We need a cymbal stand set for hand-drum players: one 12-inch cymbal on top, a small headless tambourine below it that sets to its own height, and a pair of sticks to play both. These people sit low among the drums, carry their own gear and set up in a minute or two without tools, indoors or out in the damp. We'd make about 10,000 sets a year.

With the cymbal level, it has to set anywhere from about 80 to 95 cm off the floor, and it should tilt from level to at least 45 degrees. The post is the standard M8, and cymbals with the usual 12 mm hole must fit, so people can swap in their own. The cymbal should swing freely, at least 12 degrees each way, without touching metal, and the column mustn't wobble once it's set. Keep the tambourine under 230 mm across, with at least a dozen pairs of jingles.

Reckon on 20 N for a stroke on the rim of either instrument. That mustn't knock the cymbal's tilt out of its setting, and with the stand set up for hard playing it mustn't go over, whichever way the tambourine is turned. People lean on these things too, so every height setting, tightened by hand, has to hold 100 N along the column. The whole set should weigh no more than 3 kg. The base should fold to no more than 140 mm across, and nothing in the bag should be longer than 75 cm.

The designer's answer:

## What a stroke asks of a 3 kg stand

The stand must be light, fold small and still resist a stroke well outside its column. I estimate the set at 2.3 kg, or 22.6 N. The tambourine's front rim is about 160 mm from the column, so tipping sizes the base. A hand turns a small knob to about 1.5 N m; on an M8 screw that gives 1.5 / (0.2 × 0.008) = 940 N.

| Choice | Option | At the brief's limits | Verdict |
|---|---|---|---|
| Base | Solid disc, 140 mm across, 3 kg set | Tips at 29.4 × (70 − 19) / (160 − 70) = 17 N on the tambourine | Loses |
| | Three folding legs | About 36 N, fully open | Chosen |
| Column | One tube | About 850 mm from hub to post end for a cymbal at 95 cm; the bag takes 750 | Loses |
| | Two telescoping tubes | Longest piece about 650 mm | Chosen |
| Height lock | Screw straight on the inner tube | 2 mm of play over 60 mm of overlap: 17 mm of sway at the tilter | Loses |
| | Screw on a slit bush | Takes up the play, and only nylon grips the tube | Chosen |
| Tilt joint | Plain discs | 833 N × 0.15 × 13.5 mm = 1.7 N m, against 3 N m from a stroke | Loses |
| | Face teeth | About 16 N m | Chosen |

## Three legs that open together

A collar slides on the 16 × 1 mm lower tube. Each leg hangs from it, and a 95 mm brace ties the leg to a hub at the tube's foot, so pulling one leg opens all three. The braces stop on the hub's ledges just past level. The feet then stand on a circle of about 430 mm.

With the braces level, the collar's lock carries the whole vertical load; with the legs partly open it carries less, because the braces then hold up the hub and take a share. A screw drives a bearing plate with a 120° vee against the tube, and the tube into the collar's 90° vee. At a friction of 0.15 this holds 940 × 0.15 × (1.41 + 1.15) = 360 N.

Each leg is a pair of 15 × 2.5 mm strips straddling lug and brace, which puts the top and middle rivets in double shear. With 123 N shared by two feet, the leg bends at 62 N × 94 mm = 5.8 N m. Two strips, less the rivet hole, see about 32 MPa.

## A column that slides but doesn't wobble

The upper tube is 12 × 1.5 mm. The worst stroke is 20 N near the top rim of an upright cymbal, 663 mm above the lower tube's mouth at full height: 13.3 N m, or 115 MPa in a 235 MPa steel. A 10 × 1 tube would reach 229 MPa. At this height a warning line, etched 0.1 mm deep round the tube, has just come out of the bush; the stress there is 125 MPa before the groove's notch effect, and fatigue from repeated strokes still has to be worked out.

A slit nylon bush, 55 mm long, guides the tube with 0.4 mm of play. The knob pushes a shoe that closes the bush, and friction on both sides holds 2 × 0.15 × 940 = 280 N. Two pips keep the bush in when the column is pulled out.

## Tilt that a stroke can't shift

Two identical castings meet on 28 face teeth with 35° flanks. At 1 N m the wing nut pulls with 833 N, and the teeth hold 833 × 13.5 mm / tan 35° = 16 N m before friction. The price is steps of 12.9°.

## A cymbal free to swing

The cymbal lies on a 40 mm felt. A nylon sleeve covers the thread and carries the top nut, so tightening never pinches the cymbal. There are 7.8 mm between cymbal and top washer. Rocking over the felt's edge, it meets that nylon washer at atan(7.8 / 28) = 15.6°.

## The tambourine's shell and clamp

The frame is one moulding, 203 mm across, with seven stations of two slots. Each station's pin passes through three closed rails and carries two pairs of 34 mm jingles, with 5 mm of lift per pair. A plate screwed to the rear wall slopes the frame down towards the player. Its clamp uses the same bearing plate as the leg lock, against a vee for the 12 mm tube. A stroke levers on it with 20 N × 160 mm = 3.2 N m; 940 N over half the saddle's 17 mm height resists 8 N m.

## Pieces at 10,000 sets a year

| Pieces | Material | Process | What it asks of the shape |
|---|---|---|---|
| Tubes, height collar | Mild steel S235, chrome | Saw, drill; upper tube's line etched before plating; bush seat reamed after welding | Stock sizes |
| Leg strips, braces, lugs | S235, chrome | Stamping die | One thickness, round ends at the pivots |
| Leg collar, saddle, bracket plate | S235, chrome | Blank, bend, weld | Parallel bends in one thickness |
| Hub, tilter halves | Zinc, chrome | Die casting, drilled bores | Draft, even walls |
| Bearing plates, shoe | Zinc | Die casting, tumbled | One parting plane |
| Bush, sleeve | PA6 | Injection moulding | Thin, even wall |
| Frame | PA6-GF30 | Injection moulding with slides | Slots along four slide directions |
| Knobs | PP | Moulded over hexagon bolts | Plastic all round the head |
| Feet | EPDM | Rubber moulding | Straight pocket |
| Cymbal | Brass C260, lacquer | Press, pierce, polish | Shallow form |
| Jingles | Steel DC01, nickel | Press | Shallow dish |
| Pins, stud, top nut | C10C steel, plated | Cold heading | Small upsets |
| Felt; sticks | Felt; maple | Die cutting; turning | Stock thickness; blended taper |

Rivets, weld nuts, lock nuts, bolts, screws, washers, wing nut and hub pin are bought in standard sizes.

## Order of assembly

1. Weld the height collar to the lower tube, the lugs to the leg collar and the saddle to the plate, each with its nut. Ream the bush seat, then plate.
2. Hook a bearing plate into the leg collar, slide the collar on from below and pin on the hub.
3. Rivet braces and legs, push on the feet and fit the leg knob.
4. Put the shoe in from inside the tube, then snap in the bush.
5. Load the jingles, drive their pins and screw the frame to its plate.
6. Press a tilter half on the bare upper tube. Hook the second bearing plate into the saddle, slide the tambourine on from below and fit its knob.
7. Put in the column, fit the height knob, bolt on the tilter head and stack the cymbal's seat.

## Check against the brief

The test of real strokes holds up the release.

| Target | Verdict |
|---|---|
| Cymbal 80 to 95 cm | Met: 75 to 99 cm, legs fully open |
| Tilt to 45° | Met: level to 90°, in steps |
| M8 post, 12 mm hole | Met: the sleeve's tube is 10.9 mm at its thickest |
| Swing 12° | Met up to the 77° tilt setting: 15.6°, then nylon. At 90° the rim meets the column after about 10° |
| No wobble | To be tested; the clamp takes up the 0.4 mm |
| Tambourine under 230 mm, 12 pairs | Met: 14 pairs; 203 mm over the frame and 228 mm over the jingles (229.4 mm when they slide out on their pins, so the first mouldings must be measured). Jingles of 38 mm would sound a little fuller, but bring that to 228 + 4 = 232 mm |
| Tambourine on its own height | Met: at least 209 mm between its stops; a steep cymbal, or the height knob under the frame, may shorten that |
| Tilt survives a stroke | Met: 16 N m against 3 |
| 20 N doesn't tip it | Tambourine met: 22.6 × (108 − 25) / (160 − 108) = 36 N, with the set's centre of mass 25 mm off the column. Level cymbal met: about 25 N with everything on one side. Tilted cymbal missed as a steady load, from the first step on; real strokes to be tested, and the buyer to be asked |
| Locks hold 100 N | Met: 280 N or more at 1.5 N m |
| 3 kg | About 2.3 kg estimated; to be weighed |
| Folds to 140 mm; 75 cm long | Met: 125 mm; about 65 cm |
| 10,000 sets a year | The processes suit it; not costed |
| Set up in a minute or two, no tools | Knobs, wing nut and top nut all turn by hand; to be timed |
| Out in the damp | Not shown: plating hardly reaches the tubes' bores, which need a rust inhibitor, and the set a salt-spray test |
| Pair of sticks | Met: two, 380 mm long |

Weak spots, all still open; the remedies named aren't in the model yet:

- **Legs half open.** At 28.5° from upright, about 19 N on the tambourine between two legs tips the stand. Hard playing needs the legs fully open, and the feet then stand on their inner edges, so the soles must be recut for 45°.
- **Steep cymbal.** At 51°, a steady 20 N pushes sideways with 16 N at about 0.9 m, or 14 N m, and the weight resists with only 1.9 N m. The design relies on strokes being brief and on the cymbal swinging. To go over, the stand must lift its centre of mass, which I put 0.55 m up, by 83² / (2 × 550) = 6.3 mm, and that takes 22.6 N × 6.3 mm = 0.14 J. A stroke of 10 ms on the top rim of an upright cymbal, 1.1 m up, gives (20 × 1.1 × 0.01)² / (2 × 0.9) = 0.03 J, at an estimated inertia of 0.9 kg m² about the feet. Real strokes must bear this out before release. A steady push still tips the stand from the first step on, which already gives 20 × sin 12.9° × 0.9 m = 4 N m. Resisting 14 N m by weight alone would take a tipping line 14 / 22.6 = 0.62 m from the centre of mass, so the buyer must say whether withstanding brief strokes is enough; the answer isn't in.
- **Column can swivel.** The height lock resists 280 N × 6 mm = 1.7 N m of twist, which a steady push on the side rim of a steep cymbal exceeds. Keys between upper tube and bush, and between bush and lower tube, must stop it.
- **No upper stop.** Only the etched line, which comes out of the bush when 60 mm of overlap is left, warns the player. Drawn further, the column can fall out with the cymbal on it. It needs a stop that the player releases to pack.
- **Metal on chrome.** The leg and tambourine clamps may mark the tubes in time, and marked chrome rusts in the damp; both need plastic liners.

design.py (build123d, millimetres) builds the pieces and their assembly, and ends with product, the parts list, where each made piece names the folder of its shop programs. Part 1 of 2:

FILE: design.py
from math import asin, cos, degrees, hypot, radians, sin, sqrt, tan

from build123d import *


UP = (Align.CENTER, Align.CENTER, Align.MIN)
DOWN = (Align.CENTER, Align.CENTER, Align.MAX)
DRAFT, DIE_DRAFT, CORE_DRAFT = 0.5, 1, 1.5  # mouldings; outside and inside of die castings
CAST_R, DRILL_POINT = 0.4, 118

# Standard parts
M8, M8_PITCH, M8_AF, M8_HEAD_H = 8, 1.25, 13, 5.3
M6, M6_PITCH, M6_WASHER_T = 6, 1, 1.6
M5, M5_CLEAR, M5_WASHER_T = 5, 5.5, 1
# Semi-tubular rivets: the hollow tip is rolled over a washer, to a stop in the tool, so that the shank doesn't swell and the pivot stays free
RIVET_D, RIVET_HOLE, RIVET_HEAD_D, RIVET_HEAD_H = 5, 5.2, 9, 1.5
RIVET_BORE, RIVET_ROLL_D, RIVET_ROLL_H = 3.5, 7.5, 1
WELD_NUT_AF, WELD_NUT_H, WELD_NUT_HOLE = 14, 6.5, 10.5  # DIN 929 M8, as welded, without its pilot

LOWER_D, LOWER_L, UPPER_D = 16, 325, 12
LOWER_WALL, UPPER_WALL, UPPER_CHAMFER = 1, 1.5, 0.6
UPPER_L, UPPER_BOTTOM = 560, 92  # its length, and the height of its lower end
OVERLAP, MARK_W, MARK_DEEP = 60, 1, 0.1  # a line etched round the upper tube has come out of the bush when this overlap is left

# Tripod
LEG_DIRECTIONS = (-90, 30, 150)
LEG_ANGLE = 28.5
COLLAR_Z = 249
TOP_PIVOT_R, BASE_PIVOT_R = 29, 28
STRIP_W, STRIP_T, STRIP_BEND_R = 15, 2.5, 4
STRIP_GAP, LEG_W = 2.8, 22  # between the strips at a pivot; over the bows
KNEE, STRIP_END = 133, 272  # from the top pivot
BOWS = ((18, 37, 110, 124), (142, 156, 221, 240))  # each leaves, is wide from, is wide to, returns
BRACE_L, BRACE_W, BRACE_T = 95, 15, 2.5
FOOT_TOP, FOOT_TOE = 248, 281  # from the top pivot
FOOT_NECK_W, FOOT_W, FOOT_SOLE_W, FOOT_T, FOOT_EDGE_R = 19, 29, 25, 11, 1.5
FOOT_GRIP = 0.3  # the pocket is this much tighter on each side

# Leg collar: a strap bent into a box for the nut and a vee for the tube, with three lugs welded on
COLLAR_T, COLLAR_H, COLLAR_W, COLLAR_END = 2, 17, 16.6, 20  # width and end are inside sizes
COLLAR_VEE_R, COLLAR_CORNER_R, COLLAR_SEAM = 5.5, 1.6, 12  # the seam is butt-welded, under the short lug
LUG_T, LUG_W = 2.5, 15
LOCK_DIRECTION = -13

# Bearing plate: a vee between bolt and tube, in the leg lock and in the tambourine's clamp
PAD_FRONT, PAD_BACK, PAD_PLAY = 6, 12.5, 0.2  # front and back from the lower tube's axis
PAD_VEE, PAD_ROOT_R = 120, 4
PAD_HEAD_W, PAD_EAR, PAD_EAR_T = 20.5, 8, 2
PAD_W, PAD_H = COLLAR_W - 2 * PAD_PLAY, COLLAR_H + 2 * (PAD_PLAY + PAD_EAR_T)

# Base hub
HUB_D, HUB_BORE, HUB_BELOW = 21, 16.2, 11
HUB_LUG_T, LEDGE_T, LEDGE_R = 3.2, 3.2, 37  # the ledge stops the brace when it is about level
HUB_PIN_D, HUB_PIN_L, HUB_PIN_DIRECTION = 4, 20, -43

# Height clamp
SLEEVE_D, SLEEVE_WALL, SLEEVE_H, SLEEVE_BORE = 20, 2, 29, 16.2  # a length of tube, reamed, slipped on and welded
CLAMP_DEPTH = 21  # the bolt, below the lower tube's mouth
CLAMP_DIRECTION = 62
SHOE_D, SHOE_FRONT, SHOE_BACK = 10.2, 5.5, 9.6  # the bolt pushes the shoe, and the shoe closes the bush on the upper tube
BUSH_D, BUSH_BORE, BUSH_L, BUSH_LIP_D, BUSH_LIP_T, BUSH_GAP = 14.2, 12.4, 55, 18, 1.2, 4  # one slit sleeve, which springs back to its seat
BUSH_SEAT_L = BUSH_L + 2  # the lower tube is reamed to the bush's size after welding, which takes out seam bead and shrinkage
PIP_HOLE, PIP_H, PIP_DEPTH = 4, 0.6, 8  # two pips on the bush snap into the lower tube's wall

# Knobs: across the body, across the lobes, length of the moulded-in bolt
SMALL_KNOB = (22, 26, 20)
LARGE_KNOB = (28, 33, 25)
KNOB_LOBES, KNOB_LOBE_D, KNOB_WALL = 6, 4, 2.2
KNOB_HUB_D, KNOB_HUB_H, KNOB_SKIRT, KNOB_TOP = 16, 4, 1, 9
KNOB_SPOT_D, KNOB_SPOT_DEEP = 7, 0.5

# Tambourine bracket, about its bolt
BRACKET_Z, BRACKET_TURN = 471, 10
PLATE_W, PLATE_T, PLATE_CLIP = 69, 2.5, 6
PLATE_BACK = 22.5  # from the tube's axis
PLATE_TOP, PLATE_KNEE, PLATE_APRON, PLATE_BEND = 13, 11, 46, 7
SCREW_X, SCREW_DROP = 25, 25  # frame screws, below the plate's knee
SADDLE_T, SADDLE_R = 2.5, 4  # a strap as high and wide as the leg collar, with a vee for the upper tube

# Tambourine frame, on the middle of its wall; angles run from the front
FRAME_R, CORNER_R, CORNER_AT = 100, 48, 81
FRAME_WALL, FRAME_DRAFT, FRAME_H, HORN_H, GRIP_H, RIM_R = 4.5, 0.7, 43, 50, 39, 1.4
HORN_FROM, HORN_TO, GRIP_HALF = -25, 16, 70
STATION_ANGLES = (-147, -81, -52, 0, 52, 81, 147)
SLOT_L, SLOT_H, SLOT_ROWS = 43.5, 11, (11.5, 29.5)
RIB_XS, RIB_R = (39, 45, 51), 1.6
JINGLE_D, JINGLE_T, JINGLE_RISE = 34, 0.5, 2.5
JINGLE_HOLE, JINGLE_CROWN_D, JINGLE_DOME_D = 3, 11, 29
PIN_D, PIN_L, PIN_HEAD_D, PIN_HEAD_H = 2, 41, 3.4, 0.8
PIN_HOLE, PIN_SEAT_D, PIN_SEAT_Z = 1.98, 3.6, 41.5  # driven from above: the head lies sunk in the rim, and the knurl grips the top rail
PIN_INSET, PIN_BOSS_R = 1.6, 3.7  # each pin stands in a boss on the inside of the wall

# Tilter
TEETH, TOOTH_FLANK, TOOTH_TIP = 28, 35, 0.7  # face teeth; their tips stand this far beyond the middle plane
TILT, TILT_TURN = 4 * 360 / TEETH, 12
DISC_D, DISC_BACK, DISC_FACE, DISC_WALL, DISC_FLOOR = 32, 11, 15, 2.2, 4
RELIEF_D, RELIEF = 22, 1.4
TILT_BOSS_D, TILT_BORE, TILT_RIBS, TILT_RIB_T, TILT_BOLT_L = 13, 6.2, 4, 1.6, 70
NECK_AF, NECK_DEEP = 6.7, 4.5  # takes the square neck of a DIN 603 M6 bolt
SOCKET_D, SOCKET_BORE, SOCKET_FLOOR, SOCKET_END, SOCKET_BLEND = 18, 11.98, 19, 35, 1.5
KNURL_L = 16  # on the upper tube and the stud, which are pressed into the sockets; drawn plain

# Cymbal seat
STUD_PLUG_L, STUD_L = 17, 32
SEAT_D, SEAT_T = 24, 2  # ISO 7093 M8
SPOOL_D, SPOOL_BORE, SPOOL_H, SPOOL_FLANGE_T = 10.9, 8.5, 22.5, 2
FELT_D, FELT_T = 40, 12  # wide enough to carry the tilted cymbal clear of the nut
TOP_WASHER_D, TOP_WASHER_T = 16, 1  # nylon; the cymbal meets it when it has rocked 15 degrees over the felt's edge
TOP_NUT_D, TOP_NUT_H, TOP_NUT_EDGE = 14, 6.5, 0.8  # turned by hand, and set high for the cymbal to rock; knurled and drawn plain

# Cymbal: radius and height of its underside from crown to rim
CYMBAL_D = 305
CYMBAL_T = 0.7
CYMBAL_HOLE = 12  # fits the usual M8 stud with its sleeve
CROWN, BELL, BELL_FOOT, BOW, BAND = (20, 23), (29, 21), (52, 13), (68, 12), (144, 2)
BOW_R = 600
RINGS, RING_W, RING_H = (15, 27, 50, 58, 65, *range(77, 138, 12)), 3, 0.35  # tone rings, pressed with the form
DIMPLES, DIMPLE_AT, DIMPLE_D, DIMPLE_H, DIMPLE_START = 5, 95, 6, 0.7, -17

# Sticks: where each crosses the frame's front and rear, and how far its tip overhangs
STICK_D, STICK_L, STICK_TAPER_L, STICK_NECK_D, BEAD_D, BEAD_L = 15, 380, 75, 9, 11.5, 16
STICK_LIES = ((-20.5, -46, 122), (26, 43, 116))


def sind(angle):
    return sin(radians(angle))


def cosd(angle):
    return cos(radians(angle))


def tand(angle):
    return tan(radians(angle))


KNEE_R = TOP_PIVOT_R + KNEE * sind(LEG_ANGLE)
KNEE_Z = COLLAR_Z - KNEE * cosd(LEG_ANGLE)
BRACE_ANGLE = 90 - degrees(asin((KNEE_R - BASE_PIVOT_R) / BRACE_L))
HUB_Z = KNEE_Z - BRACE_L * sind(BRACE_ANGLE)
LOWER_TOP = HUB_Z - HUB_BELOW + LOWER_L
CLAMP_Z = LOWER_TOP - CLAMP_DEPTH
TILTER_Z = UPPER_BOTTOM + UPPER_L + SOCKET_FLOOR
CORNER_X, CORNER_Y = (FRAME_R - CORNER_R) * sind(CORNER_AT), (CORNER_R - FRAME_R) * cosd(CORNER_AT)
REAR_Y = CORNER_Y + CORNER_R
JINGLE_H = JINGLE_RISE + JINGLE_T

# Middle lines of the bent sheet pieces
PINCH, BULGE = (STRIP_GAP + STRIP_T) / 2, (LEG_W - STRIP_T) / 2
STRIP_LINE = [(0, PINCH), *zip(BOWS[0], (PINCH, BULGE, BULGE, PINCH)),
              *zip(BOWS[1], (PINCH, BULGE, BULGE, STRIP_T / 2)), (STRIP_END, STRIP_T / 2)]
PLATE_LINE = [(PLATE_APRON * sind(PLATE_BEND), -PLATE_KNEE - PLATE_APRON * cosd(PLATE_BEND)), (0, -PLATE_KNEE), (0, PLATE_TOP)]


def strap(tube_d, thickness, end):
    """The middle line of a strap that seats a tube in a 90 degree vee; its legs run along +x."""
    half, apex = (COLLAR_W + thickness) / 2, -(tube_d + thickness) / 2 / cosd(45)
    return [(end, half), (apex + half, half), (apex, 0), (apex + half, -half), (end, -half)]


SADDLE_LINE = strap(UPPER_D, SADDLE_T, PLATE_BACK)
COLLAR_LINE = strap(LOWER_D, COLLAR_T, COLLAR_END + COLLAR_T / 2)
COLLAR_RADII = (COLLAR_CORNER_R, COLLAR_VEE_R, COLLAR_VEE_R, COLLAR_VEE_R, COLLAR_CORNER_R)
# The lugs, from the side of the collar's box to the pivot
LUG_LENGTHS = [TOP_PIVOT_R - ((COLLAR_W + LUG_T * cosd(a - LOCK_DIRECTION)) / 2 + COLLAR_T) / abs(sind(a - LOCK_DIRECTION)) for a in LEG_DIRECTIONS[:2]]


def station(angle):
    """The place of a pair of slots, on the middle of the wall; its -y points outward."""
    if abs(angle) <= CORNER_AT:
        return Rot(Z=angle) * Pos(0, -FRAME_R)
    return Pos(CORNER_X if angle > 0 else -CORNER_X, CORNER_Y) * Rot(Z=angle) * Pos(0, -CORNER_R)


STATIONS = [station(angle) * Pos(Y=PIN_INSET) for angle in STATION_ANGLES]
SCREW_Z = GRIP_H - SCREW_DROP + 1  # in the frame, whose grip ends 1 below the plate's knee


def half_wall(z):
    return FRAME_WALL / 2 - z * tand(FRAME_DRAFT)


def bent_section(line, thickness, radius):
    """The section of a sheet that follows a middle line, with this inside radius at each bend."""
    with BuildSketch() as section:
        with BuildLine():
            FilletPolyline(*line, radius=radius + thickness / 2)
        trace(line_width=thickness)
    return section.sketch


def make_lower_tube():
    with BuildPart() as tube:
        Cylinder(LOWER_D / 2, LOWER_L, align=UP)
        Cylinder(LOWER_D / 2 - LOWER_WALL, LOWER_L, align=UP, mode=Mode.SUBTRACT)
        with Locations((0, 0, LOWER_L)):
            Hole(BUSH_D / 2, BUSH_SEAT_L)
        with Locations(Pos(Z=HUB_BELOW) * Rot(Z=HUB_PIN_DIRECTION) * Rot(Y=90)):
            Hole(HUB_PIN_D / 2)
        with Locations(Pos(Z=LOWER_L - CLAMP_DEPTH) * Rot(Z=CLAMP_DIRECTION) * Rot(Y=90)):
            Cylinder(WELD_NUT_HOLE / 2, LOWER_D, align=UP, mode=Mode.SUBTRACT)
        with Locations(Pos(Z=LOWER_L - PIP_DEPTH) * Rot(Z=CLAMP_DIRECTION) * Rot(Y=90)):
            Hole(PIP_HOLE / 2)
    return tube.part


def make_upper_tube():
    with BuildPart() as tube:
        Cylinder(UPPER_D / 2, UPPER_L, align=UP)
        chamfer(tube.edges().filter_by(GeomType.CIRCLE), UPPER_CHAMFER)
        Hole(UPPER_D / 2 - UPPER_WALL)
        with BuildSketch(Plane.XY.offset(OVERLAP + BUSH_LIP_T)):
            Circle(UPPER_D / 2 + 1)
            Circle(UPPER_D / 2 - MARK_DEEP, mode=Mode.SUBTRACT)
        extrude(amount=MARK_W, mode=Mode.SUBTRACT)
    return tube.part


def make_leg_strip():
    with BuildPart() as strip:
        with BuildSketch(Plane.XZ):
            add(bent_section(STRIP_LINE, STRIP_T, STRIP_BEND_R))
        extrude(amount=STRIP_W / 2, both=True)
        with Locations((0, 0, PINCH)):
            Cylinder(STRIP_W / 2, STRIP_T)
        with Locations((0, 0), (KNEE, 0)):
            Hole(RIVET_HOLE / 2)
    return strip.part


def make_brace():
    with BuildPart() as brace:
        with BuildSketch():
            SlotCenterPoint((BRACE_L / 2, 0), (BRACE_L, 0), BRACE_W)
            with Locations((0, 0), (BRACE_L, 0)):
                Circle(RIVET_HOLE / 2, mode=Mode.SUBTRACT)
        extrude(amount=BRACE_T / 2, both=True)
    return brace.part


def make_foot():
    """Drawn in its leg's frame; the sole lies flat on the floor at the leg's working angle."""
    floor = COLLAR_Z / cosd(LEG_ANGLE)
    heel, toe = [(floor + side * FOOT_SOLE_W / 2 * sind(LEG_ANGLE), side * FOOT_SOLE_W / 2 * cosd(LEG_ANGLE)) for side in (-1, 1)]
    with BuildPart() as foot:
        with BuildSketch():
            Polygon((FOOT_TOP, -FOOT_NECK_W / 2), heel, toe, (FOOT_TOE, FOOT_W / 2), (FOOT_TOP, FOOT_NECK_W / 2), align=None)
        extrude(amount=FOOT_T / 2, both=True)
        fillet(foot.edges(), FOOT_EDGE_R)
        with BuildSketch(Plane.YZ.offset(FOOT_TOP)):
            Rectangle(STRIP_W - 2 * FOOT_GRIP, 2 * (STRIP_T - FOOT_GRIP))
        extrude(amount=STRIP_END - FOOT_TOP, mode=Mode.SUBTRACT)
    return foot.part


def make_leg_collar():
    """The lock lies along +x."""
    with BuildPart() as collar:
        with BuildSketch():
            with BuildLine():
                FilletPolyline(*COLLAR_LINE, radius=[radius + COLLAR_T / 2 for radius in COLLAR_RADII], close=True)
            trace(line_width=COLLAR_T)
        extrude(amount=COLLAR_H / 2, both=True)
        with Locations(Rot(Y=90)):
            Cylinder(WELD_NUT_HOLE / 2, 2 * COLLAR_END, align=UP, mode=Mode.SUBTRACT)
    return collar.part


def make_lug(length):
    """The pivot is at the origin, and the root this far along -x."""
    with BuildPart() as lug:
        with BuildSketch():
            Rectangle(length, LUG_W, align=(Align.MAX, Align.CENTER))
            Circle(LUG_W / 2)
            Circle(RIVET_HOLE / 2, mode=Mode.SUBTRACT)
        extrude(amount=LUG_T / 2, both=True)
    return lug.part


def make_long_lug():
    return make_lug(max(LUG_LENGTHS))


def make_short_lug():
    return make_lug(min(LUG_LENGTHS))


def vee():
    """The hollow of the bearing plate, whose flanks touch either tube."""
    apex = LOWER_D / 2 / sind(PAD_VEE / 2)
    with BuildPart() as hollow:
        with BuildSketch() as plan:
            Polygon((0, -apex * tand(PAD_VEE / 2)), (apex, 0), (0, apex * tand(PAD_VEE / 2)), align=None)
            fillet(plan.vertices().sort_by(Axis.X)[-1], PAD_ROOT_R)
        extrude(amount=PAD_H, both=True)
    return hollow.part


def make_bearing_plate():
    """Its head rests on the strap and its ear reaches under the nut, so that it stays in while the tube is there."""
    with BuildPart() as plate:
        with BuildSketch(Plane.YZ.offset(PAD_FRONT)) as front:
            Rectangle(PAD_W, PAD_H)
            with Locations((0, (PAD_H - PAD_EAR_T) / 2)):
                Rectangle(PAD_HEAD_W, PAD_EAR_T)
            fillet(front.vertices(), CAST_R)
        extrude(amount=PAD_BACK + PAD_EAR - PAD_FRONT, taper=DIE_DRAFT)
        with BuildSketch(Plane.YZ.offset(PAD_BACK)):
            with Locations((0, PAD_EAR_T - PAD_H / 2)):
                Rectangle(2 * PAD_HEAD_W, PAD_H, align=(Align.CENTER, Align.MIN))
        extrude(amount=PAD_EAR, taper=-DIE_DRAFT, mode=Mode.SUBTRACT)
        fillet(plate.edges().filter_by(Axis.Y).sort_by_distance((PAD_BACK, 0, PAD_EAR_T - PAD_H / 2))[0], CAST_R)
        add(vee(), mode=Mode.SUBTRACT)
    return plate.part


def make_base_hub(machined=True):
    """Each lug stands beside its brace, with a ledge under it."""
    bottom = Plane.XY.offset(-HUB_BELOW)
    with BuildPart() as hub:
        with BuildSketch(bottom):
            Circle(HUB_D / 2)
        extrude(amount=HUB_BELOW + BRACE_W / 2 + 1, taper=DIE_DRAFT)
        with BuildPart(mode=Mode.PRIVATE) as lug:
            with BuildSketch(bottom):
                with Locations((LOWER_D / 2, STRIP_GAP / 2)):
                    Rectangle(LEDGE_R - LOWER_D / 2, HUB_LUG_T, align=Align.MIN)
            extrude(amount=HUB_BELOW + BRACE_W / 2, taper=DRAFT)
            fillet(lug.edges().group_by(Axis.Z)[-1].sort_by(Axis.X)[-1], BRACE_W / 2 + 1)
            with BuildSketch(bottom):
                with Locations((LOWER_D / 2, -STRIP_GAP / 2)):
                    Rectangle(LEDGE_R - LOWER_D / 2, STRIP_GAP + HUB_LUG_T / 2, align=Align.MIN)
            extrude(amount=LEDGE_T, taper=DIE_DRAFT)
            fillet(lug.edges().filter_by(Axis.X).sort_by_distance((BASE_PIVOT_R, STRIP_GAP / 2, LEDGE_T - HUB_BELOW))[0], CAST_R)
            if machined:
                with Locations(Pos(BASE_PIVOT_R) * Rot(X=90)):
                    Hole(RIVET_HOLE / 2)
        with Locations(*[Rot(Z=a) for a in LEG_DIRECTIONS]):
            add(lug.part)
        fillet(hub.edges(Select.NEW).filter_by(lambda edge: edge.center().Z > 0.1 - HUB_BELOW), CAST_R)
        if machined:
            Hole(HUB_BORE / 2)
            with Locations(Rot(Z=HUB_PIN_DIRECTION) * Rot(Y=90)):
                Cylinder(HUB_PIN_D / 2, HUB_D + 1, mode=Mode.SUBTRACT)
    return hub.part


def make_height_collar():
    """The bolt lies along +x."""
    with BuildPart() as collar:
        with Locations((0, 0, CLAMP_DEPTH)):
            Cylinder(SLEEVE_D / 2, SLEEVE_H, align=DOWN)
        Hole(SLEEVE_BORE / 2)
        with Locations(Rot(Y=90)):
            Cylinder(WELD_NUT_HOLE / 2, SLEEVE_D, align=UP, mode=Mode.SUBTRACT)
    return collar.part


def make_clamp_shoe():
    """It lies in the hole through collar and tube, shut in between the bush and the nut, also when the column is out."""
    with BuildPart() as shoe:
        with BuildSketch(Plane.YZ.offset(SHOE_FRONT)):
            Circle(SHOE_D / 2)
        extrude(amount=SHOE_BACK - SHOE_FRONT, taper=DIE_DRAFT)
        Cylinder(BUSH_D / 2, 2 * SHOE_D, rotation=(0, 0, 90), mode=Mode.SUBTRACT)
    return shoe.part


def make_guide_bush():
    """The shoe bears on its +x side. The slit, at +y, closes while the pips pass down the tube."""
    with BuildPart() as bush:
        with BuildSketch(Plane.YZ):
            with Locations((0, -PIP_DEPTH)):
                Circle(PIP_HOLE / 2 - 0.1)
        extrude(amount=BUSH_D, both=True)
        with BuildSketch(Plane.YZ):  # the lower half of each pip is its lead-in
            Polygon((0, 0), (0, -PIP_DEPTH - PIP_HOLE / 2), (BUSH_D / 2, -PIP_DEPTH - PIP_HOLE / 2),
                    (BUSH_D / 2 + PIP_H, -PIP_DEPTH), (BUSH_D / 2 + PIP_H, 0), align=None)
        revolve(axis=Axis.Z, mode=Mode.INTERSECT)
        Cylinder(BUSH_LIP_D / 2, BUSH_LIP_T, align=UP)
        Cylinder(BUSH_D / 2, BUSH_L, rotation=(0, 0, 90), align=DOWN)
        with Locations((0, 0, BUSH_LIP_T)):
            CounterSinkHole(BUSH_BORE / 2, BUSH_D / 2 - 0.2)
        with Locations((0, BUSH_D / 2)):
            Box(BUSH_GAP, BUSH_D, 2 * BUSH_L, mode=Mode.SUBTRACT)
    return bush.part

def make_knob(body_d, lobes_d, bolt_l):
    """Moulded over the head of an ISO 4017 M8 bolt, whose underside is z = 0."""
    skirt = Plane.XY.offset(-KNOB_SKIRT)
    with BuildPart() as knob:
        with BuildSketch(skirt) as star:
            Circle(body_d / 2)
            with PolarLocations((lobes_d - KNOB_LOBE_D) / 2, KNOB_LOBES):
                Circle(KNOB_LOBE_D / 2)
            fillet(star.vertices().filter_by(lambda v: hypot(v.X, v.Y) < body_d / 2 + 0.1), 0.8)
        extrude(amount=KNOB_SKIRT + KNOB_TOP, taper=3)
        with BuildSketch(Plane.XZ):  # domed face with a sunk spot
            with BuildLine():
                crown = Polyline((lobes_d / 2, KNOB_TOP / 3), (lobes_d / 2, -KNOB_SKIRT), (0, -KNOB_SKIRT), (0, KNOB_TOP - KNOB_SPOT_DEEP),
                                 (KNOB_SPOT_D / 2 - KNOB_SPOT_DEEP, KNOB_TOP - KNOB_SPOT_DEEP), (KNOB_SPOT_D / 2, KNOB_TOP))
                SagittaArc(crown @ 1, crown @ 0, 1.2)
            make_face()
        revolve(axis=Axis.Z, mode=Mode.INTERSECT)
        with BuildSketch(skirt):
            Circle(KNOB_HUB_D / 2)
        extrude(amount=KNOB_SKIRT - KNOB_HUB_H, taper=3)
        if body_d / 2 - KNOB_WALL > M8_AF / 2 + 2 * KNOB_WALL:
            with BuildSketch(skirt):  # cored from behind
                Circle(body_d / 2 - KNOB_WALL)
                Circle(M8_AF / 2 + KNOB_WALL + 0.5, mode=Mode.SUBTRACT)
            extrude(amount=KNOB_TOP / 2, taper=3, mode=Mode.SUBTRACT)
        add(make_hex_bolt(bolt_l), mode=Mode.SUBTRACT)
    return knob.part


def make_small_knob():
    return make_knob(*SMALL_KNOB)


def make_large_knob():
    return make_knob(*LARGE_KNOB)

def make_bracket_plate():
    """The bolt's hole is at the origin, in the middle of the sheet."""
    with BuildPart() as plate:
        with BuildSketch(Plane.YZ):
            add(bent_section(PLATE_LINE, PLATE_T, PLATE_T))
        extrude(amount=PLATE_W / 2, both=True)
        corners = plate.edges().filter_by(lambda edge: abs(edge.length - PLATE_T) < 0.01).sort_by(Axis.Z)
        chamfer(corners[:2] + corners[-2:], PLATE_CLIP)
        with Locations(Rot(X=90)):
            Cylinder(WELD_NUT_HOLE / 2, 2 * PLATE_T, mode=Mode.SUBTRACT)
        with Locations(Pos(Z=-PLATE_KNEE) * Rot(X=PLATE_BEND + 90)):
            with Locations((-SCREW_X, -SCREW_DROP), (SCREW_X, -SCREW_DROP)):
                Cylinder(M5_CLEAR / 2, 2 * PLATE_T, mode=Mode.SUBTRACT)
    return plate.part


def make_saddle():
    with BuildPart() as saddle:
        with BuildSketch():
            add(bent_section(SADDLE_LINE, SADDLE_T, SADDLE_R))
        extrude(amount=COLLAR_H / 2, both=True)
    return saddle.part


def frame_plan(grow):
    """The frame's outline, this far outside the middle of its wall."""
    with BuildSketch() as plan:
        with BuildLine():
            front = CenterArc((0, 0), FRAME_R + grow, -90 - CORNER_AT, 2 * CORNER_AT)
            right = TangentArc(front @ 1, (CORNER_X, REAR_Y + grow), tangent=front % 1)
            rear = Line(right @ 1, (-CORNER_X, REAR_Y + grow))
            TangentArc(rear @ 1, front @ 0, tangent=rear % 1)
        make_face()
    return plan.sketch


def jingle_slots(angle, outward):
    """A station's two slots."""
    skew = angle - 90 * round(angle / 90)  # they run along the nearest of the mould's four slides
    sag = (SLOT_L / 2) ** 2 / (2 * (FRAME_R if abs(angle) <= CORNER_AT else CORNER_R))
    length = SLOT_L * cosd(skew) + FRAME_WALL * abs(sind(skew))
    inward = SLOT_L / 2 * abs(sind(skew)) + sag + 2 * FRAME_WALL
    with BuildPart() as slots:
        with BuildSketch(Plane.XZ.offset(-inward)):
            with Locations(*[(-sag * sind(skew), z) for z in SLOT_ROWS]):
                SlotOverall(length - 2 * inward * tand(DRAFT), SLOT_H - 2 * inward * tand(DRAFT))
        extrude(amount=inward + outward, taper=-DRAFT)
    return station(angle) * Rot(Z=-skew) * slots.part


def make_frame():
    with BuildPart() as frame:
        extrude(frame_plan(FRAME_WALL / 2), HORN_H, dir=(0, 0, 1), taper=FRAME_DRAFT)
        extrude(frame_plan(-FRAME_WALL / 2), HORN_H, dir=(0, 0, 1), taper=-FRAME_DRAFT, mode=Mode.SUBTRACT)
        with BuildSketch(Plane.YZ) as ramp:  # the rim rises to the horns
            Polygon((-2 * FRAME_R, FRAME_H), (HORN_FROM, FRAME_H), (HORN_TO, HORN_H - 0.1), (FRAME_R, HORN_H - 0.1),
                    (FRAME_R, 2 * HORN_H), (-2 * FRAME_R, 2 * HORN_H), align=None)
            fillet(ramp.vertices().filter_by_position(Axis.X, HORN_FROM, HORN_TO), FRAME_R / 2)
        extrude(amount=2 * FRAME_R, both=True, mode=Mode.SUBTRACT)
        with BuildSketch(Plane.XZ) as dip:  # and drops to the grip
            top = HORN_H - 0.1
            Polygon((-FRAME_R, top), (-GRIP_HALF - 2, top), (2 - GRIP_HALF, GRIP_H), (GRIP_HALF - 2, GRIP_H), (GRIP_HALF + 2, top),
                    (FRAME_R, top), (FRAME_R, 2 * HORN_H), (-FRAME_R, 2 * HORN_H), align=None)
            fillet(dip.vertices().filter_by_position(Axis.X, -GRIP_HALF - 3, GRIP_HALF + 3), 4)
        extrude(amount=-FRAME_R, mode=Mode.SUBTRACT)
        walls = frame.faces().filter_by(lambda face: face.bounding_box().min.Z < 1)
        fillet(walls.edges().filter_by(lambda edge: edge.center().Z > GRIP_H - 1), RIM_R)
        with BuildPart():  # the pins' bosses, which end just under the rim
            with Locations(*STATIONS):
                Cone(PIN_BOSS_R, PIN_BOSS_R - HORN_H * tand(FRAME_DRAFT), HORN_H, rotation=(0, 0, -90), align=UP)
            extrude(Pos(Z=PIN_SEAT_Z - FRAME_H) * ramp.sketch, 2 * FRAME_R, both=True, mode=Mode.SUBTRACT)
        with Locations(*[(side * x, REAR_Y - FRAME_WALL / 2 + 0.5) for x in RIB_XS for side in (-1, 1)]):
            Cone(RIB_R, RIB_R / 2, GRIP_H - 2 * RIM_R, align=UP)
        add([jingle_slots(angle, SLOT_L / 2) for angle in STATION_ANGLES], mode=Mode.SUBTRACT)
        with Locations(*STATIONS):
            Hole(PIN_HOLE / 2)
        with BuildSketch(Plane.XY.offset(PIN_SEAT_Z)):
            with Locations(*STATIONS):
                Circle(PIN_SEAT_D / 2)
        extrude(amount=HORN_H - PIN_SEAT_Z, taper=-FRAME_DRAFT, mode=Mode.SUBTRACT)
        with Locations(*[Pos(side * SCREW_X, REAR_Y, SCREW_Z) * Rot(X=90) for side in (-1, 1)]):
            Cylinder(M5_CLEAR / 2, 2 * FRAME_WALL, mode=Mode.SUBTRACT)
    return frame.part


def jingle_face(rise=0.0, reach=JINGLE_D / 2):
    """The solid under a jingle's face that lies this far above its underside."""
    with BuildPart() as dish:
        with BuildSketch(Plane.XZ) as half:
            Polygon((0, -JINGLE_D / 4), (reach, -JINGLE_D / 4), (reach, rise), (JINGLE_DOME_D / 2, rise),
                    (JINGLE_CROWN_D / 2, JINGLE_RISE + rise), (0, JINGLE_RISE + rise), align=None)
            fillet(half.vertices().filter_by_position(Axis.X, 1, JINGLE_DOME_D / 2 + 1), 8)
        revolve(axis=Axis.Z)
    return dish.part


def make_jingle():
    with BuildPart() as jingle:
        add(jingle_face(JINGLE_T))
        add(jingle_face(), mode=Mode.SUBTRACT)
        Hole(JINGLE_HOLE / 2)
    return jingle.part


def make_jingle_pin():
    with BuildPart() as pin:
        Cylinder(PIN_D / 2, PIN_L, align=UP)  # knurled under the head and drawn plain
        Cylinder(PIN_HEAD_D / 2, PIN_HEAD_H, align=DOWN)
        chamfer(pin.edges().sort_by(Axis.Z)[-1], 0.3)
        fillet(pin.edges().sort_by(Axis.Z)[0], 0.3)
    return pin.part


def tooth_gap():
    """The gap between two face teeth, along +y. Its flanks run to the axis, so that they bear along their whole length."""
    with BuildPart() as gap:
        for radius in (RELIEF_D / 2 - RELIEF, DISC_D / 2 + 1):
            half = radius * tand(90 / TEETH)
            wide = half + 1.1 * TOOTH_TIP * tand(TOOTH_FLANK)
            with BuildSketch(Plane.XZ.offset(-radius)):
                Polygon((DISC_FACE - half / tand(TOOTH_FLANK), 0), (DISC_FACE + 1.1 * TOOTH_TIP, -wide), (DISC_FACE + 1.1 * TOOTH_TIP, wide), align=None)
        loft()
    return gap.part


def make_tilter_half(machined=True):
    """Two alike, face to face: one takes the upper tube, the other the cymbal stud. The bolt lies along x."""
    with BuildPart() as half:
        for length in (DISC_FACE + TOOTH_TIP, -DISC_BACK):
            with BuildSketch(Plane.YZ):
                Circle(DISC_D / 2)
            extrude(amount=length, taper=DIE_DRAFT)
        Cylinder(SOCKET_D / 2, SOCKET_END, align=DOWN)
        fillet(half.edges(Select.NEW), SOCKET_BLEND)
        with BuildSketch(Plane.YZ.offset(-DISC_BACK)) as pockets:  # cored from behind, between the ribs
            Circle(DISC_D / 2 - DISC_WALL)
            Circle(TILT_BOSS_D / 2, mode=Mode.SUBTRACT)
            with PolarLocations(DISC_D / 4, TILT_RIBS, 180 / TILT_RIBS):
                Rectangle(DISC_D / 2, TILT_RIB_T, mode=Mode.SUBTRACT)
            fillet(pockets.vertices(), 1.5)
        extrude(amount=DISC_BACK + DISC_FACE - DISC_FLOOR, taper=CORE_DRAFT, mode=Mode.SUBTRACT)
        fillet(half.faces().filter_by(Axis.X).filter_by_position(Axis.X, 0, DISC_FACE).edges(), CAST_R)
        with BuildSketch(Plane.YZ.offset(DISC_FACE - RELIEF)):
            Circle(RELIEF_D / 2)
        extrude(amount=2 * RELIEF, taper=-5, mode=Mode.SUBTRACT)
        with Locations(*[Rot(X=(n + 0.25) * 360 / TEETH) for n in range(TEETH)]):  # a quarter tooth round, so that they mesh with the stud upright
            add(tooth_gap(), mode=Mode.SUBTRACT)
        with BuildSketch(Plane.YZ.offset(NECK_DEEP - DISC_BACK)):
            RectangleRounded(NECK_AF, NECK_AF, 0.4)
        extrude(amount=-NECK_DEEP, taper=-CORE_DRAFT, mode=Mode.SUBTRACT)
        if machined:
            with Locations(Rot(Y=90)):
                Hole(TILT_BORE / 2)
            with Locations((0, 0, -SOCKET_FLOOR)):
                Cylinder(SOCKET_BORE / 2, SOCKET_END, align=DOWN, mode=Mode.SUBTRACT)
                Cone(SOCKET_BORE / 2, 0, SOCKET_BORE / 2 / tand(DRILL_POINT / 2), align=UP, mode=Mode.SUBTRACT)
    return half.part


def make_ring(outside, bore, height):
    with BuildPart() as ring:
        Cylinder(outside / 2, height, align=UP)
        Hole(bore / 2)
    return ring.part


def make_felt():
    return make_ring(FELT_D, SPOOL_D, FELT_T)


def make_stud():
    with BuildPart() as stud:
        Cylinder(UPPER_D / 2, STUD_PLUG_L, align=DOWN)
        Cylinder(M8 / 2, STUD_L, align=UP)
        ends = stud.edges().sort_by(Axis.Z)
        chamfer([ends[0], ends[-1]], 0.6)
    return stud.part


def make_top_nut():
    with BuildPart() as nut:
        Cylinder(TOP_NUT_D / 2, TOP_NUT_H, align=UP)
        chamfer(nut.edges().filter_by(GeomType.CIRCLE), TOP_NUT_EDGE)
        Hole(M8 / 2)
    return nut.part


def make_cymbal_sleeve():
    with BuildPart() as sleeve:
        Cylinder(FELT_D / 2, SPOOL_FLANGE_T, align=UP)
        with BuildSketch():
            Circle(SPOOL_D / 2)
        extrude(amount=SPOOL_H, taper=DRAFT)
        with BuildSketch():
            Circle(SPOOL_BORE / 2)
        extrude(amount=SPOOL_H, taper=DRAFT, mode=Mode.SUBTRACT)
    return sleeve.part


def swelling(profile, at, width, height):
    """Centre and radius of the circle that stands this wide and high out of a profile, this far from the axis."""
    radius = (width**2 / 4 + height**2) / (2 * height)
    point = Edge.make_line((at, 0), (at, 2 * CROWN[1])).closest_points(profile)[0]
    return point + profile.tangent_at(point).rotate(Axis.Z, 90) * (height - radius), radius


def cymbal_face(rise=0.0, reach=CYMBAL_D / 2):
    """The solid under a face of the cymbal that lies this far above its underside."""
    slope = BAND[1] / (CYMBAL_D / 2 - BAND[0])
    rim = (reach, (CYMBAL_D / 2 - reach) * slope)
    with BuildLine() as profile:
        Line((0, CROWN[1]), CROWN)
        SagittaArc(CROWN, BELL, 0.3)
        SagittaArc(BELL, BELL_FOOT, 0.8)
        Line(BELL_FOOT, BOW)
        RadiusArc(BOW, BAND, BOW_R)
    with BuildPart() as form:
        with BuildSketch(Plane.XZ):
            with BuildLine():
                add(profile.line)
                Polyline(BAND, rim, (reach, -CROWN[1]), (0, -CROWN[1]), (0, CROWN[1]))
            make_face()
            for at in RINGS:
                centre, radius = swelling(profile.wire(), at, RING_W, RING_H)
                with Locations(centre):
                    Circle(radius)
        revolve(axis=Axis.Z)
        centre, radius = swelling(profile.wire(), DIMPLE_AT, DIMPLE_D, DIMPLE_H)
        with Locations((0, 0, centre.Y)):
            with PolarLocations(centre.X, DIMPLES, DIMPLE_START):
                Sphere(radius, rotation=(90, 0, 0))
    return Pos(Z=rise) * form.part


def make_cymbal():
    with BuildPart() as cymbal:
        add(cymbal_face(CYMBAL_T))
        add(cymbal_face(reach=CYMBAL_D / 2 + 1), mode=Mode.SUBTRACT)
        Hole(CYMBAL_HOLE / 2)
    return cymbal.part


def stick_profile():
    """Nose, bead, taper, shaft and butt, as radius and distance from the tip."""
    nose = CenterArc((0, BEAD_D / 2), BEAD_D / 2, -90, 90)
    bead = TangentArc(nose @ 1, (STICK_NECK_D / 2, BEAD_L), tangent=(0, 1))
    taper = TangentArc((STICK_D / 2, STICK_TAPER_L), bead @ 1, tangent=(0, -1)).edge().reversed()
    shaft = Line((STICK_D / 2, STICK_TAPER_L), (STICK_D / 2, STICK_L - STICK_D / 2))
    butt = TangentArc(shaft @ 1, (0, STICK_L), tangent=(0, 1))
    return [curve.edge() for curve in (nose, bead, taper, shaft, butt)]


def make_stick():
    profile = stick_profile()
    with BuildPart() as stick:
        with BuildSketch(Plane.XZ):
            with BuildLine():
                add(profile)
                Line((0, STICK_L), (0, 0))
            make_face()
        revolve(axis=Axis.Z)
    return stick.part


def make_hexagon(across, height, bore=0):
    with BuildPart() as hexagon:
        with BuildSketch():
            RegularPolygon(across / 2, 6, major_radius=False)
        extrude(amount=height)
        with BuildSketch(Plane.XZ):
            Polygon((bore / 2, 0), (across / 2, 0), (0.6 * across, 0.06 * across), (0.6 * across, height - 0.06 * across),
                    (across / 2, height), (bore / 2, height), align=None)
        revolve(axis=Axis.Z, mode=Mode.INTERSECT)
    return hexagon.part


def make_hex_bolt(length):
    with BuildPart() as bolt:
        add(make_hexagon(M8_AF, M8_HEAD_H))
        Cylinder(M8 / 2, length, align=DOWN)
        chamfer(bolt.edges().sort_by(Axis.Z)[0], 0.6)
    return bolt.part


def make_lock_nut(thread, across, hexagon_h, height):
    with BuildPart() as nut:
        add(make_hexagon(across, hexagon_h, thread))
        with Locations((0, 0, hexagon_h)):
            Cone(0.47 * across, 0.4 * across, height - hexagon_h, align=UP)
        Hole(thread / 2)
    return nut.part


def make_rivet(grip):
    """As set: an oval head, and the hollow tip rolled over."""
    with BuildPart() as rivet:
        with BuildSketch(Plane.XZ) as half:
            with BuildLine():
                side = Polyline((RIVET_HEAD_D / 2, RIVET_HEAD_H / 4), (RIVET_HEAD_D / 2, 0), (RIVET_D / 2, 0), (RIVET_D / 2, -grip), (RIVET_ROLL_D / 2, -grip),
                                (RIVET_ROLL_D / 2, -grip - RIVET_ROLL_H), (RIVET_BORE / 2, -grip - RIVET_ROLL_H), (RIVET_BORE / 2, -grip), (0, 1 - grip), (0, RIVET_HEAD_H))
                TangentArc(side @ 1, side @ 0, tangent=(1, 0))
            make_face()
            fillet(half.vertices().group_by(Axis.Y)[0], 0.8 * RIVET_ROLL_H)
        revolve(axis=Axis.Z)
    return rivet.part


def make_spring_washer():
    with BuildPart() as washer:
        add(make_ring(11.8, 6.1, M6_WASHER_T))
        with Locations(Pos(M6) * Rot(X=30)):
            Box(M6 + 1, 0.4, M6, mode=Mode.SUBTRACT)
    return washer.part


def make_hub_pin():
    """ISO 8746: a round head on a grooved shank, which is drawn plain"""
    with BuildPart() as pin:
        with Locations((0, 0, -1.5)):
            Sphere(3.9)
        split(bisect_by=Plane.XY)
        Cylinder(HUB_PIN_D / 2, HUB_PIN_L, align=DOWN)
        chamfer(pin.edges().sort_by(Axis.Z)[0], 0.4)
    return pin.part


def make_frame_screw():
    with BuildPart() as screw:
        Cylinder(4.75, 3.7, align=UP)
        fillet(screw.edges().sort_by(Axis.Z)[-1], 2)
        Cylinder(M5 / 2, 16, align=DOWN)
        with BuildSketch(Plane.XY.offset(3.7)):
            Rectangle(4.5, 1)
            Rectangle(1, 4.5)
        extrude(amount=-2, mode=Mode.SUBTRACT)
    return screw.part


def make_carriage_bolt():
    with BuildPart() as bolt:
        with Locations((0, 0, -7.4)):
            Sphere(10.9)
        split(bisect_by=Plane.XY)
        Box(M6, M6, 4, align=DOWN)
        Cylinder(M6 / 2, TILT_BOLT_L, align=DOWN)
    return bolt.part


def make_wing_nut():
    with BuildPart() as nut:
        with BuildSketch(Plane.XZ):
            Polygon((0, 1), (5, 1), (15, 8), (9, 16), (0, 5), align=None)
            with Locations((11.4, 11.9)):
                Circle(5.1)
            mirror(about=Plane.YZ)
        extrude(amount=1.15, both=True)
        Cone(6.5, 5, 8, align=UP)
        Hole(M6 / 2)
    return nut.part


def stick_place(front_x, rear_x, overhang):
    """A stick lies across the frame's front rim and its grip."""
    front = Vector(front_x, -sqrt(FRAME_R**2 - front_x**2), FRAME_H + STICK_D / 2)
    along = (Vector(rear_x, REAR_Y, GRIP_H + STICK_D / 2) - front).normalized()
    return Plane(front - along * overhang, z_dir=along).location


if __name__ == "__main__":
    LEG_GRIP = STRIP_GAP + 2 * STRIP_T + M5_WASHER_T
    BASE_GRIP = (STRIP_GAP + BRACE_T) / 2 + HUB_LUG_T + M5_WASHER_T
    PAD_SHIFT = (LOWER_D - UPPER_D) / 2 / sind(PAD_VEE / 2)  # the thinner tube lies this much deeper in the bearing plate
    sides = [Rot(Z=a) * Rot(X=90) for a in LEG_DIRECTIONS]  # x outward, y up, z along the rivets
    legs = [side * Pos(TOP_PIVOT_R, COLLAR_Z) * Rot(Z=LEG_ANGLE - 90) for side in sides]
    braces = [side * Pos(BASE_PIVOT_R, HUB_Z) * Rot(Z=BRACE_ANGLE) for side in sides]
    lugs = [side * Pos(TOP_PIVOT_R, COLLAR_Z) for side in sides]
    leg_rivets = [leg * Pos(along, 0, STRIP_GAP / 2 + STRIP_T) for leg in legs for along in (0, KNEE)]
    base_rivets = [place * Pos(Z=BRACE_T / 2) for place in braces]
    tips = [place * Pos(Z=-LEG_GRIP) for place in leg_rivets] + [place * Pos(Z=-BASE_GRIP) for place in base_rivets]
    hub_pin = Pos(Z=HUB_Z) * Rot(Z=HUB_PIN_DIRECTION) * Rot(Y=90)
    collar = Pos(Z=COLLAR_Z) * Rot(Z=LOCK_DIRECTION)
    clamp = Pos(Z=CLAMP_Z) * Rot(Z=CLAMP_DIRECTION)
    bracket = Pos(Z=BRACKET_Z) * Rot(Z=BRACKET_TURN)
    saddle = bracket * Rot(Z=-90)
    leg_knob = collar * Rot(Y=90) * Pos(Z=PAD_BACK + SMALL_KNOB[2])
    height_knob = clamp * Rot(Y=90) * Pos(Z=SHOE_BACK + SMALL_KNOB[2])
    bracket_knob = bracket * Rot(X=90) * Pos(Z=PAD_BACK - PAD_SHIFT + LARGE_KNOB[2]) * Rot(Z=10)
    plate = bracket * Pos(Y=-PLATE_BACK - PLATE_T / 2)
    apron = plate * Pos(Z=-PLATE_KNEE) * Rot(X=PLATE_BEND)
    ring = apron * Pos(0, PLATE_T / 2, -SCREW_DROP) * Rot(X=FRAME_DRAFT) * Pos(0, half_wall(SCREW_Z) - REAR_Y, -SCREW_Z)
    screws = [apron * Pos(side * SCREW_X, -PLATE_T / 2, -SCREW_DROP) * Rot(X=90) for side in (-1, 1)]
    washers = [screw * Rot(X=180) * Pos(Z=PLATE_T + 2 * half_wall(SCREW_Z) + 0.05) for screw in screws]
    pairs = [ring * place * Pos(Z=row - SLOT_H / 2 + JINGLE_H) for place in STATIONS for row in SLOT_ROWS]
    tilter = Pos(Z=TILTER_Z) * Rot(Z=TILT_TURN)
    head = tilter * Pos(2 * DISC_FACE) * Rot(X=TILT) * Rot(Y=180)
    wing = head * Pos(-DISC_BACK) * Rot(Y=-90)
    seat = head * Rot(Y=180) * Pos(Z=SOCKET_FLOOR + STUD_PLUG_L)
    crown = seat * Pos(Z=SEAT_T + SPOOL_FLANGE_T + FELT_T)

    strip, brace, foot, jingle, pin = make_leg_strip(), make_brace(), make_foot(), make_jingle(), make_jingle_pin()
    small_knob, small_bolt, half, stick = make_small_knob(), make_hex_bolt(SMALL_KNOB[2]), make_tilter_half(), make_stick()

    leg_rivet, base_rivet, washer = make_rivet(LEG_GRIP), make_rivet(BASE_GRIP), make_ring(10, 5.3, M5_WASHER_T)
    long_lug, pad, weld_nut = make_long_lug(), make_bearing_plate(), make_hexagon(WELD_NUT_AF, WELD_NUT_H, M8)

    assembly = Compound(children=[
        Pos(Z=HUB_Z - HUB_BELOW) * make_lower_tube(),  # Lower tube-1
        Pos(Z=HUB_Z) * make_base_hub(),  # Base hub-1
        hub_pin * Pos(Z=HUB_D / 2 - (HUB_BELOW - HUB_PIN_D) * tand(DIE_DRAFT)) * make_hub_pin(),  # Hub pin-1
        collar * make_leg_collar(),  # Leg collar-1
        *[place * long_lug for place in lugs[::2]],  # Long lug
        lugs[1] * make_short_lug(),  # Short lug-1
        *[place * pad for place in (collar, saddle * Pos(-PAD_SHIFT))],  # Bearing plate
        *[place * Rot(Y=90) * weld_nut for place in (saddle * Pos(PLATE_BACK - WELD_NUT_H), collar * Pos(COLLAR_END - WELD_NUT_H), clamp * Pos(SLEEVE_D / 2) * Rot(X=90))],  # Weld nut
        *[leg * Rot(X=turn) * strip for leg in legs for turn in (0, 180)],  # Leg strip
        *[leg * foot for leg in legs],  # Foot
        *[place * brace for place in braces],  # Brace
        *[place * leg_rivet for place in leg_rivets],  # Leg rivet
        *[place * base_rivet for place in base_rivets],  # Base rivet
        *[place * washer for place in tips],  # Rivet washer

        clamp * make_height_collar(),  # Height collar-1
        clamp * make_clamp_shoe(),  # Clamp shoe-1
        clamp * Pos(Z=CLAMP_DEPTH) * make_guide_bush(),  # Guide bush-1
        *[place * small_knob for place in (leg_knob, height_knob)],  # Small knob
        *[place * small_bolt for place in (leg_knob, height_knob)],  # Small knob bolt
        Pos(Z=UPPER_BOTTOM) * make_upper_tube(),  # Upper tube-1
        plate * make_bracket_plate(),  # Bracket plate-1
        saddle * make_saddle(),  # Saddle-1
        bracket_knob * make_large_knob(),  # Large knob-1
        bracket_knob * make_hex_bolt(LARGE_KNOB[2]),  # Large knob bolt-1
        ring * make_frame(),  # Tambourine frame-1
        *[place * make_frame_screw() for place in screws],  # Frame screw
        *[place * washer for place in washers],  # Frame washer
        *[place * Pos(Z=M5_WASHER_T) * make_lock_nut(M5, 8, 4.7, 6.2) for place in washers],  # Frame nut
        *[ring * place * Pos(Z=PIN_SEAT_Z) * Rot(X=180) * pin for place in STATIONS],  # Jingle pin
        *[pair * Rot(X=turn) * jingle for pair in pairs for turn in (180, 0)],  # Jingle
        *[place * half for place in (tilter, head)],  # Tilter half
        tilter * Pos(-DISC_BACK) * Rot(Y=-90) * make_carriage_bolt(),  # Tilter bolt-1
        wing * make_ring(12, 6.4, M6_WASHER_T),  # Tilter washer-1
        wing * Pos(Z=M6_WASHER_T) * make_spring_washer(),  # Spring washer-1
        wing * Pos(Z=2 * M6_WASHER_T) * make_wing_nut(),  # Wing nut-1
        seat * make_stud(),  # Cymbal stud-1
        seat * make_ring(SEAT_D, 8.4, SEAT_T),  # Seat washer-1
        seat * Pos(Z=SEAT_T) * make_cymbal_sleeve(),  # Cymbal sleeve-1
        crown * Pos(Z=-FELT_T) * make_felt(),  # Felt-1
        crown * Pos(Z=-CROWN[1]) * make_cymbal(),  # Cymbal-1
        seat * Pos(Z=SEAT_T + SPOOL_H) * make_ring(TOP_WASHER_D, 8.4, TOP_WASHER_T),  # Top washer-1
        seat * Pos(Z=SEAT_T + SPOOL_H + TOP_WASHER_T) * make_top_nut(),  # Top nut-1
        *[ring * stick_place(*lie) * stick for lie in STICK_LIES],  # Stick
    ])

    def made(folder, material, finish, **more):
        return {"folder": folder, "material": material, "finish": finish, **more}

    def thread(male, start, end):
        return [{"male": male, "d": M8, "pitch": M8_PITCH, "from": start, "to": end}]

    def at(place):
        return list(place.position)

    def way(place, sign=1):
        return list(place.z_axis.direction * sign)

    def joint(name, kind, on, place, **more):
        return {"name": name, "type": kind, "on": on, "moves": name, "at": at(place), "axis": way(place), **more}

    def knob(name, on, place, engaged):
        return joint(name, "screw", on, place, pitch=M8_PITCH, range=[0, 360 * (engaged / M8_PITCH + 1)], comes_out=True)

    def put(copies, place, travel, sign=1):
        return {"put": copies, "from": way(place, sign), "travel": travel}

    def collar_rise(knee_r):
        """How far the collar stands above its drawn place when the knees are this far out."""
        return HUB_Z - COLLAR_Z + sqrt(BRACE_L**2 - (knee_r - BASE_PIVOT_R) ** 2) + sqrt(KNEE**2 - (knee_r - TOP_PIVOT_R) ** 2)

    AXIS = Location()
    LEGS, PAIRS = (1, 2, 3), range(1, len(pairs) + 1)
    LUGS = ("Long lug-1", "Short lug-1", "Long lug-2")
    SPREAD, FOLDED = collar_rise(BASE_PIVOT_R + BRACE_L) - 3, collar_rise(TOP_PIVOT_R + KNEE * sind(3.9))
    LOWEST, PULLED_OUT = HUB_Z + HUB_PIN_D / 2 - UPPER_BOTTOM, LOWER_TOP - OVERLAP - UPPER_BOTTOM
    BRACKET_DOWN = LOWER_TOP + BUSH_LIP_T + PAD_H / 2 - BRACKET_Z
    BRACKET_UP = TILTER_Z - SOCKET_END - PAD_H / 2 - BRACKET_Z
    JINGLE_LIFT = SLOT_H - 2 * JINGLE_H
    TILT_LIMIT, TILT_OPEN = 98, 2  # two turns of the wing nut let the teeth part
    SLACK = 360 * TILT_OPEN / M6_PITCH
    WING_TURNS = (TILT_BOLT_L - 2 * (DISC_BACK + DISC_FACE + M6_WASHER_T)) / M6_PITCH + 1

    product = {
        "name": "Cymbal and tambourine stand",
        "yearly": 10000,
        "pieces": {
            "Lower tube": made("lower_tube", "mild steel S235", "chrome"),
            "Upper tube": made("upper_tube", "mild steel S235", "chrome"),
            "Base hub": made("base_hub", "zinc", "chrome"),
            "Leg collar": made("leg_collar", "mild steel S235", "chrome"),
            "Long lug": made("long_lug", "mild steel S235", "chrome"),
            "Short lug": made("short_lug", "mild steel S235", "chrome"),
            "Height collar": made("height_collar", "mild steel S235", "chrome"),
            "Tilter half": made("tilter_half", "zinc", "chrome"),
            "Leg strip": made("leg_strip", "mild steel S235", "chrome"),
            "Brace": made("brace", "mild steel S235", "chrome"),
            "Bracket plate": made("bracket_plate", "mild steel S235", "chrome"),
            "Saddle": made("saddle", "mild steel S235", "chrome"),
            "Bearing plate": made("bearing_plate", "zinc", "zinc"),
            "Clamp shoe": made("clamp_shoe", "zinc", "zinc"),
            "Foot": made("foot", "rubber EPDM", "black rubber"),
            "Guide bush": made("guide_bush", "PA6", "black plastic"),
            "Small knob": made("small_knob", "PP", "black plastic"),
            "Large knob": made("large_knob", "PP", "black plastic"),
            "Tambourine frame": made("frame", "PA6-GF30", "black plastic"),
            "Jingle": made("jingle", "steel DC01", "nickel"),
            "Jingle pin": made("jingle_pin", "cold-heading steel C10C", "nickel"),
            "Cymbal stud": made("stud", "cold-heading steel C10C", "zinc steel", threads=thread(True, [0, 0, 2], [0, 0, STUD_L])),
            "Top nut": made("top_nut", "cold-heading steel C10C", "nickel", threads=thread(False, [0, 0, 0], [0, 0, TOP_NUT_H])),
            "Cymbal sleeve": made("cymbal_sleeve", "PA6", "white plastic"),
            "Felt": made("felt", "felt", "dark grey felt"),
            "Cymbal": made("cymbal", "brass C260", "brass"),
            "Stick": made("stick", "maple", "maple"),
            "Leg rivet": {"bought": "semi-tubular rivet 5 x 12, oval head, steel, grips 9.0", "material": "zinc steel", "finish": "zinc steel", "grams": 2, "set": True},
            "Base rivet": {"bought": "semi-tubular rivet 5 x 10, oval head, steel, grips 7.0", "material": "zinc steel", "finish": "zinc steel", "grams": 1.7, "set": True},
            "Rivet washer": {"bought": "ISO7089 M5"},
            "Small knob bolt": {"bought": "ISO4017 M8x20"},
            "Large knob bolt": {"bought": "ISO4017 M8x25"},
            "Frame screw": {"bought": "ISO7045 M5x16"},
            "Frame washer": {"bought": "ISO7089 M5"},
            "Frame nut": {"bought": "ISO7040 M5"},
            "Tilter washer": {"bought": "ISO7089 M6"},
            "Seat washer": {"bought": "large or penny washer ISO7093 M8, 24 x 2, zinc steel", "material": "zinc steel", "finish": "zinc steel", "grams": 6.2},
            "Hub pin": {"bought": "grooved pin with round head ISO 8746 4 x 20, steel", "material": "zinc steel", "finish": "zinc steel", "grams": 2.4},
            "Spring washer": {"bought": "spring lock washer M6, DIN 127 B, 6.1 x 11.8 x 1.6", "material": "zinc steel", "finish": "zinc steel", "grams": 0.9},
            "Top washer": {"bought": "plastic washer M8, 8.4 x 16 x 1, thin, nylon", "material": "pa66", "finish": "white nylon", "grams": 0.2},
            "Weld nut": {"bought": "hexagon weld nut DIN 929 M8, plain steel", "material": "mild steel", "finish": "chrome", "grams": 6,
                         "threads": thread(False, [0, 0, 0], [0, 0, WELD_NUT_H])},
            "Tilter bolt": {"bought": "carriage bolt M6 x 70, DIN 603, class 4.6, zinc plated", "material": "zinc steel", "finish": "zinc steel", "grams": 16,
                            "threads": [{"male": True, "d": M6, "pitch": M6_PITCH, "from": [0, 0, -TILT_BOLT_L], "to": [0, 0, 18 - TILT_BOLT_L]}]},
            "Wing nut": {"bought": "wing nut M6, German form, span 33, steel", "material": "mild steel", "finish": "zinc steel", "grams": 8.9,
                         "threads": [{"male": False, "d": M6, "pitch": M6_PITCH, "from": [0, 0, 0], "to": [0, 0, 8]}]},
        },
        "bodies": {
            # The shoe and the bearing plates float, and their bolts drive them on; here each stays with its clamp, and the bush is drawn sprung open
            "base": ["Lower tube-1", "Base hub-1", "Hub pin-1", "Height collar-1", "Weld nut-3", "Clamp shoe-1", "Guide bush-1"],
            "collar": ["Leg collar-1", *LUGS, "Weld nut-2", "Bearing plate-1"],
            "leg knob": ["Small knob-1", "Small knob bolt-1"],
            **{f"leg {n}": [f"Foot-{n}", *[f"{piece}-{k}" for piece in ("Leg strip", "Leg rivet", "Rivet washer") for k in (2 * n - 1, 2 * n)]] for n in LEGS},
            **{f"brace {n}": [f"Brace-{n}", f"Base rivet-{n}", f"Rivet washer-{n + 6}"] for n in LEGS},
            "height knob": ["Small knob-2", "Small knob bolt-2"],
            "column": ["Upper tube-1", "Tilter half-1", "Tilter bolt-1"],
            "wing nut": ["Wing nut-1"],
            "tilter": ["Tilter half-2", "Tilter washer-1", "Spring washer-1", "Cymbal stud-1", "Seat washer-1", "Cymbal sleeve-1", "Top washer-1", "Top nut-1"],
            "cymbal": ["Cymbal-1", "Felt-1"],
            "tambourine": ["Bracket plate-1", "Saddle-1", "Weld nut-1", "Bearing plate-2", "Tambourine frame-1",
                           *[f"{piece}-{n}" for piece in ("Frame screw", "Frame washer", "Frame nut", "Stick") for n in (1, 2)],
                           *[f"Jingle pin-{n + 1}" for n in range(len(STATIONS))]],
            "bracket knob": ["Large knob-1", "Large knob bolt-1"],
            **{f"jingles {n}": [f"Jingle-{2 * n - 1}", f"Jingle-{2 * n}"] for n in PAIRS},
        },
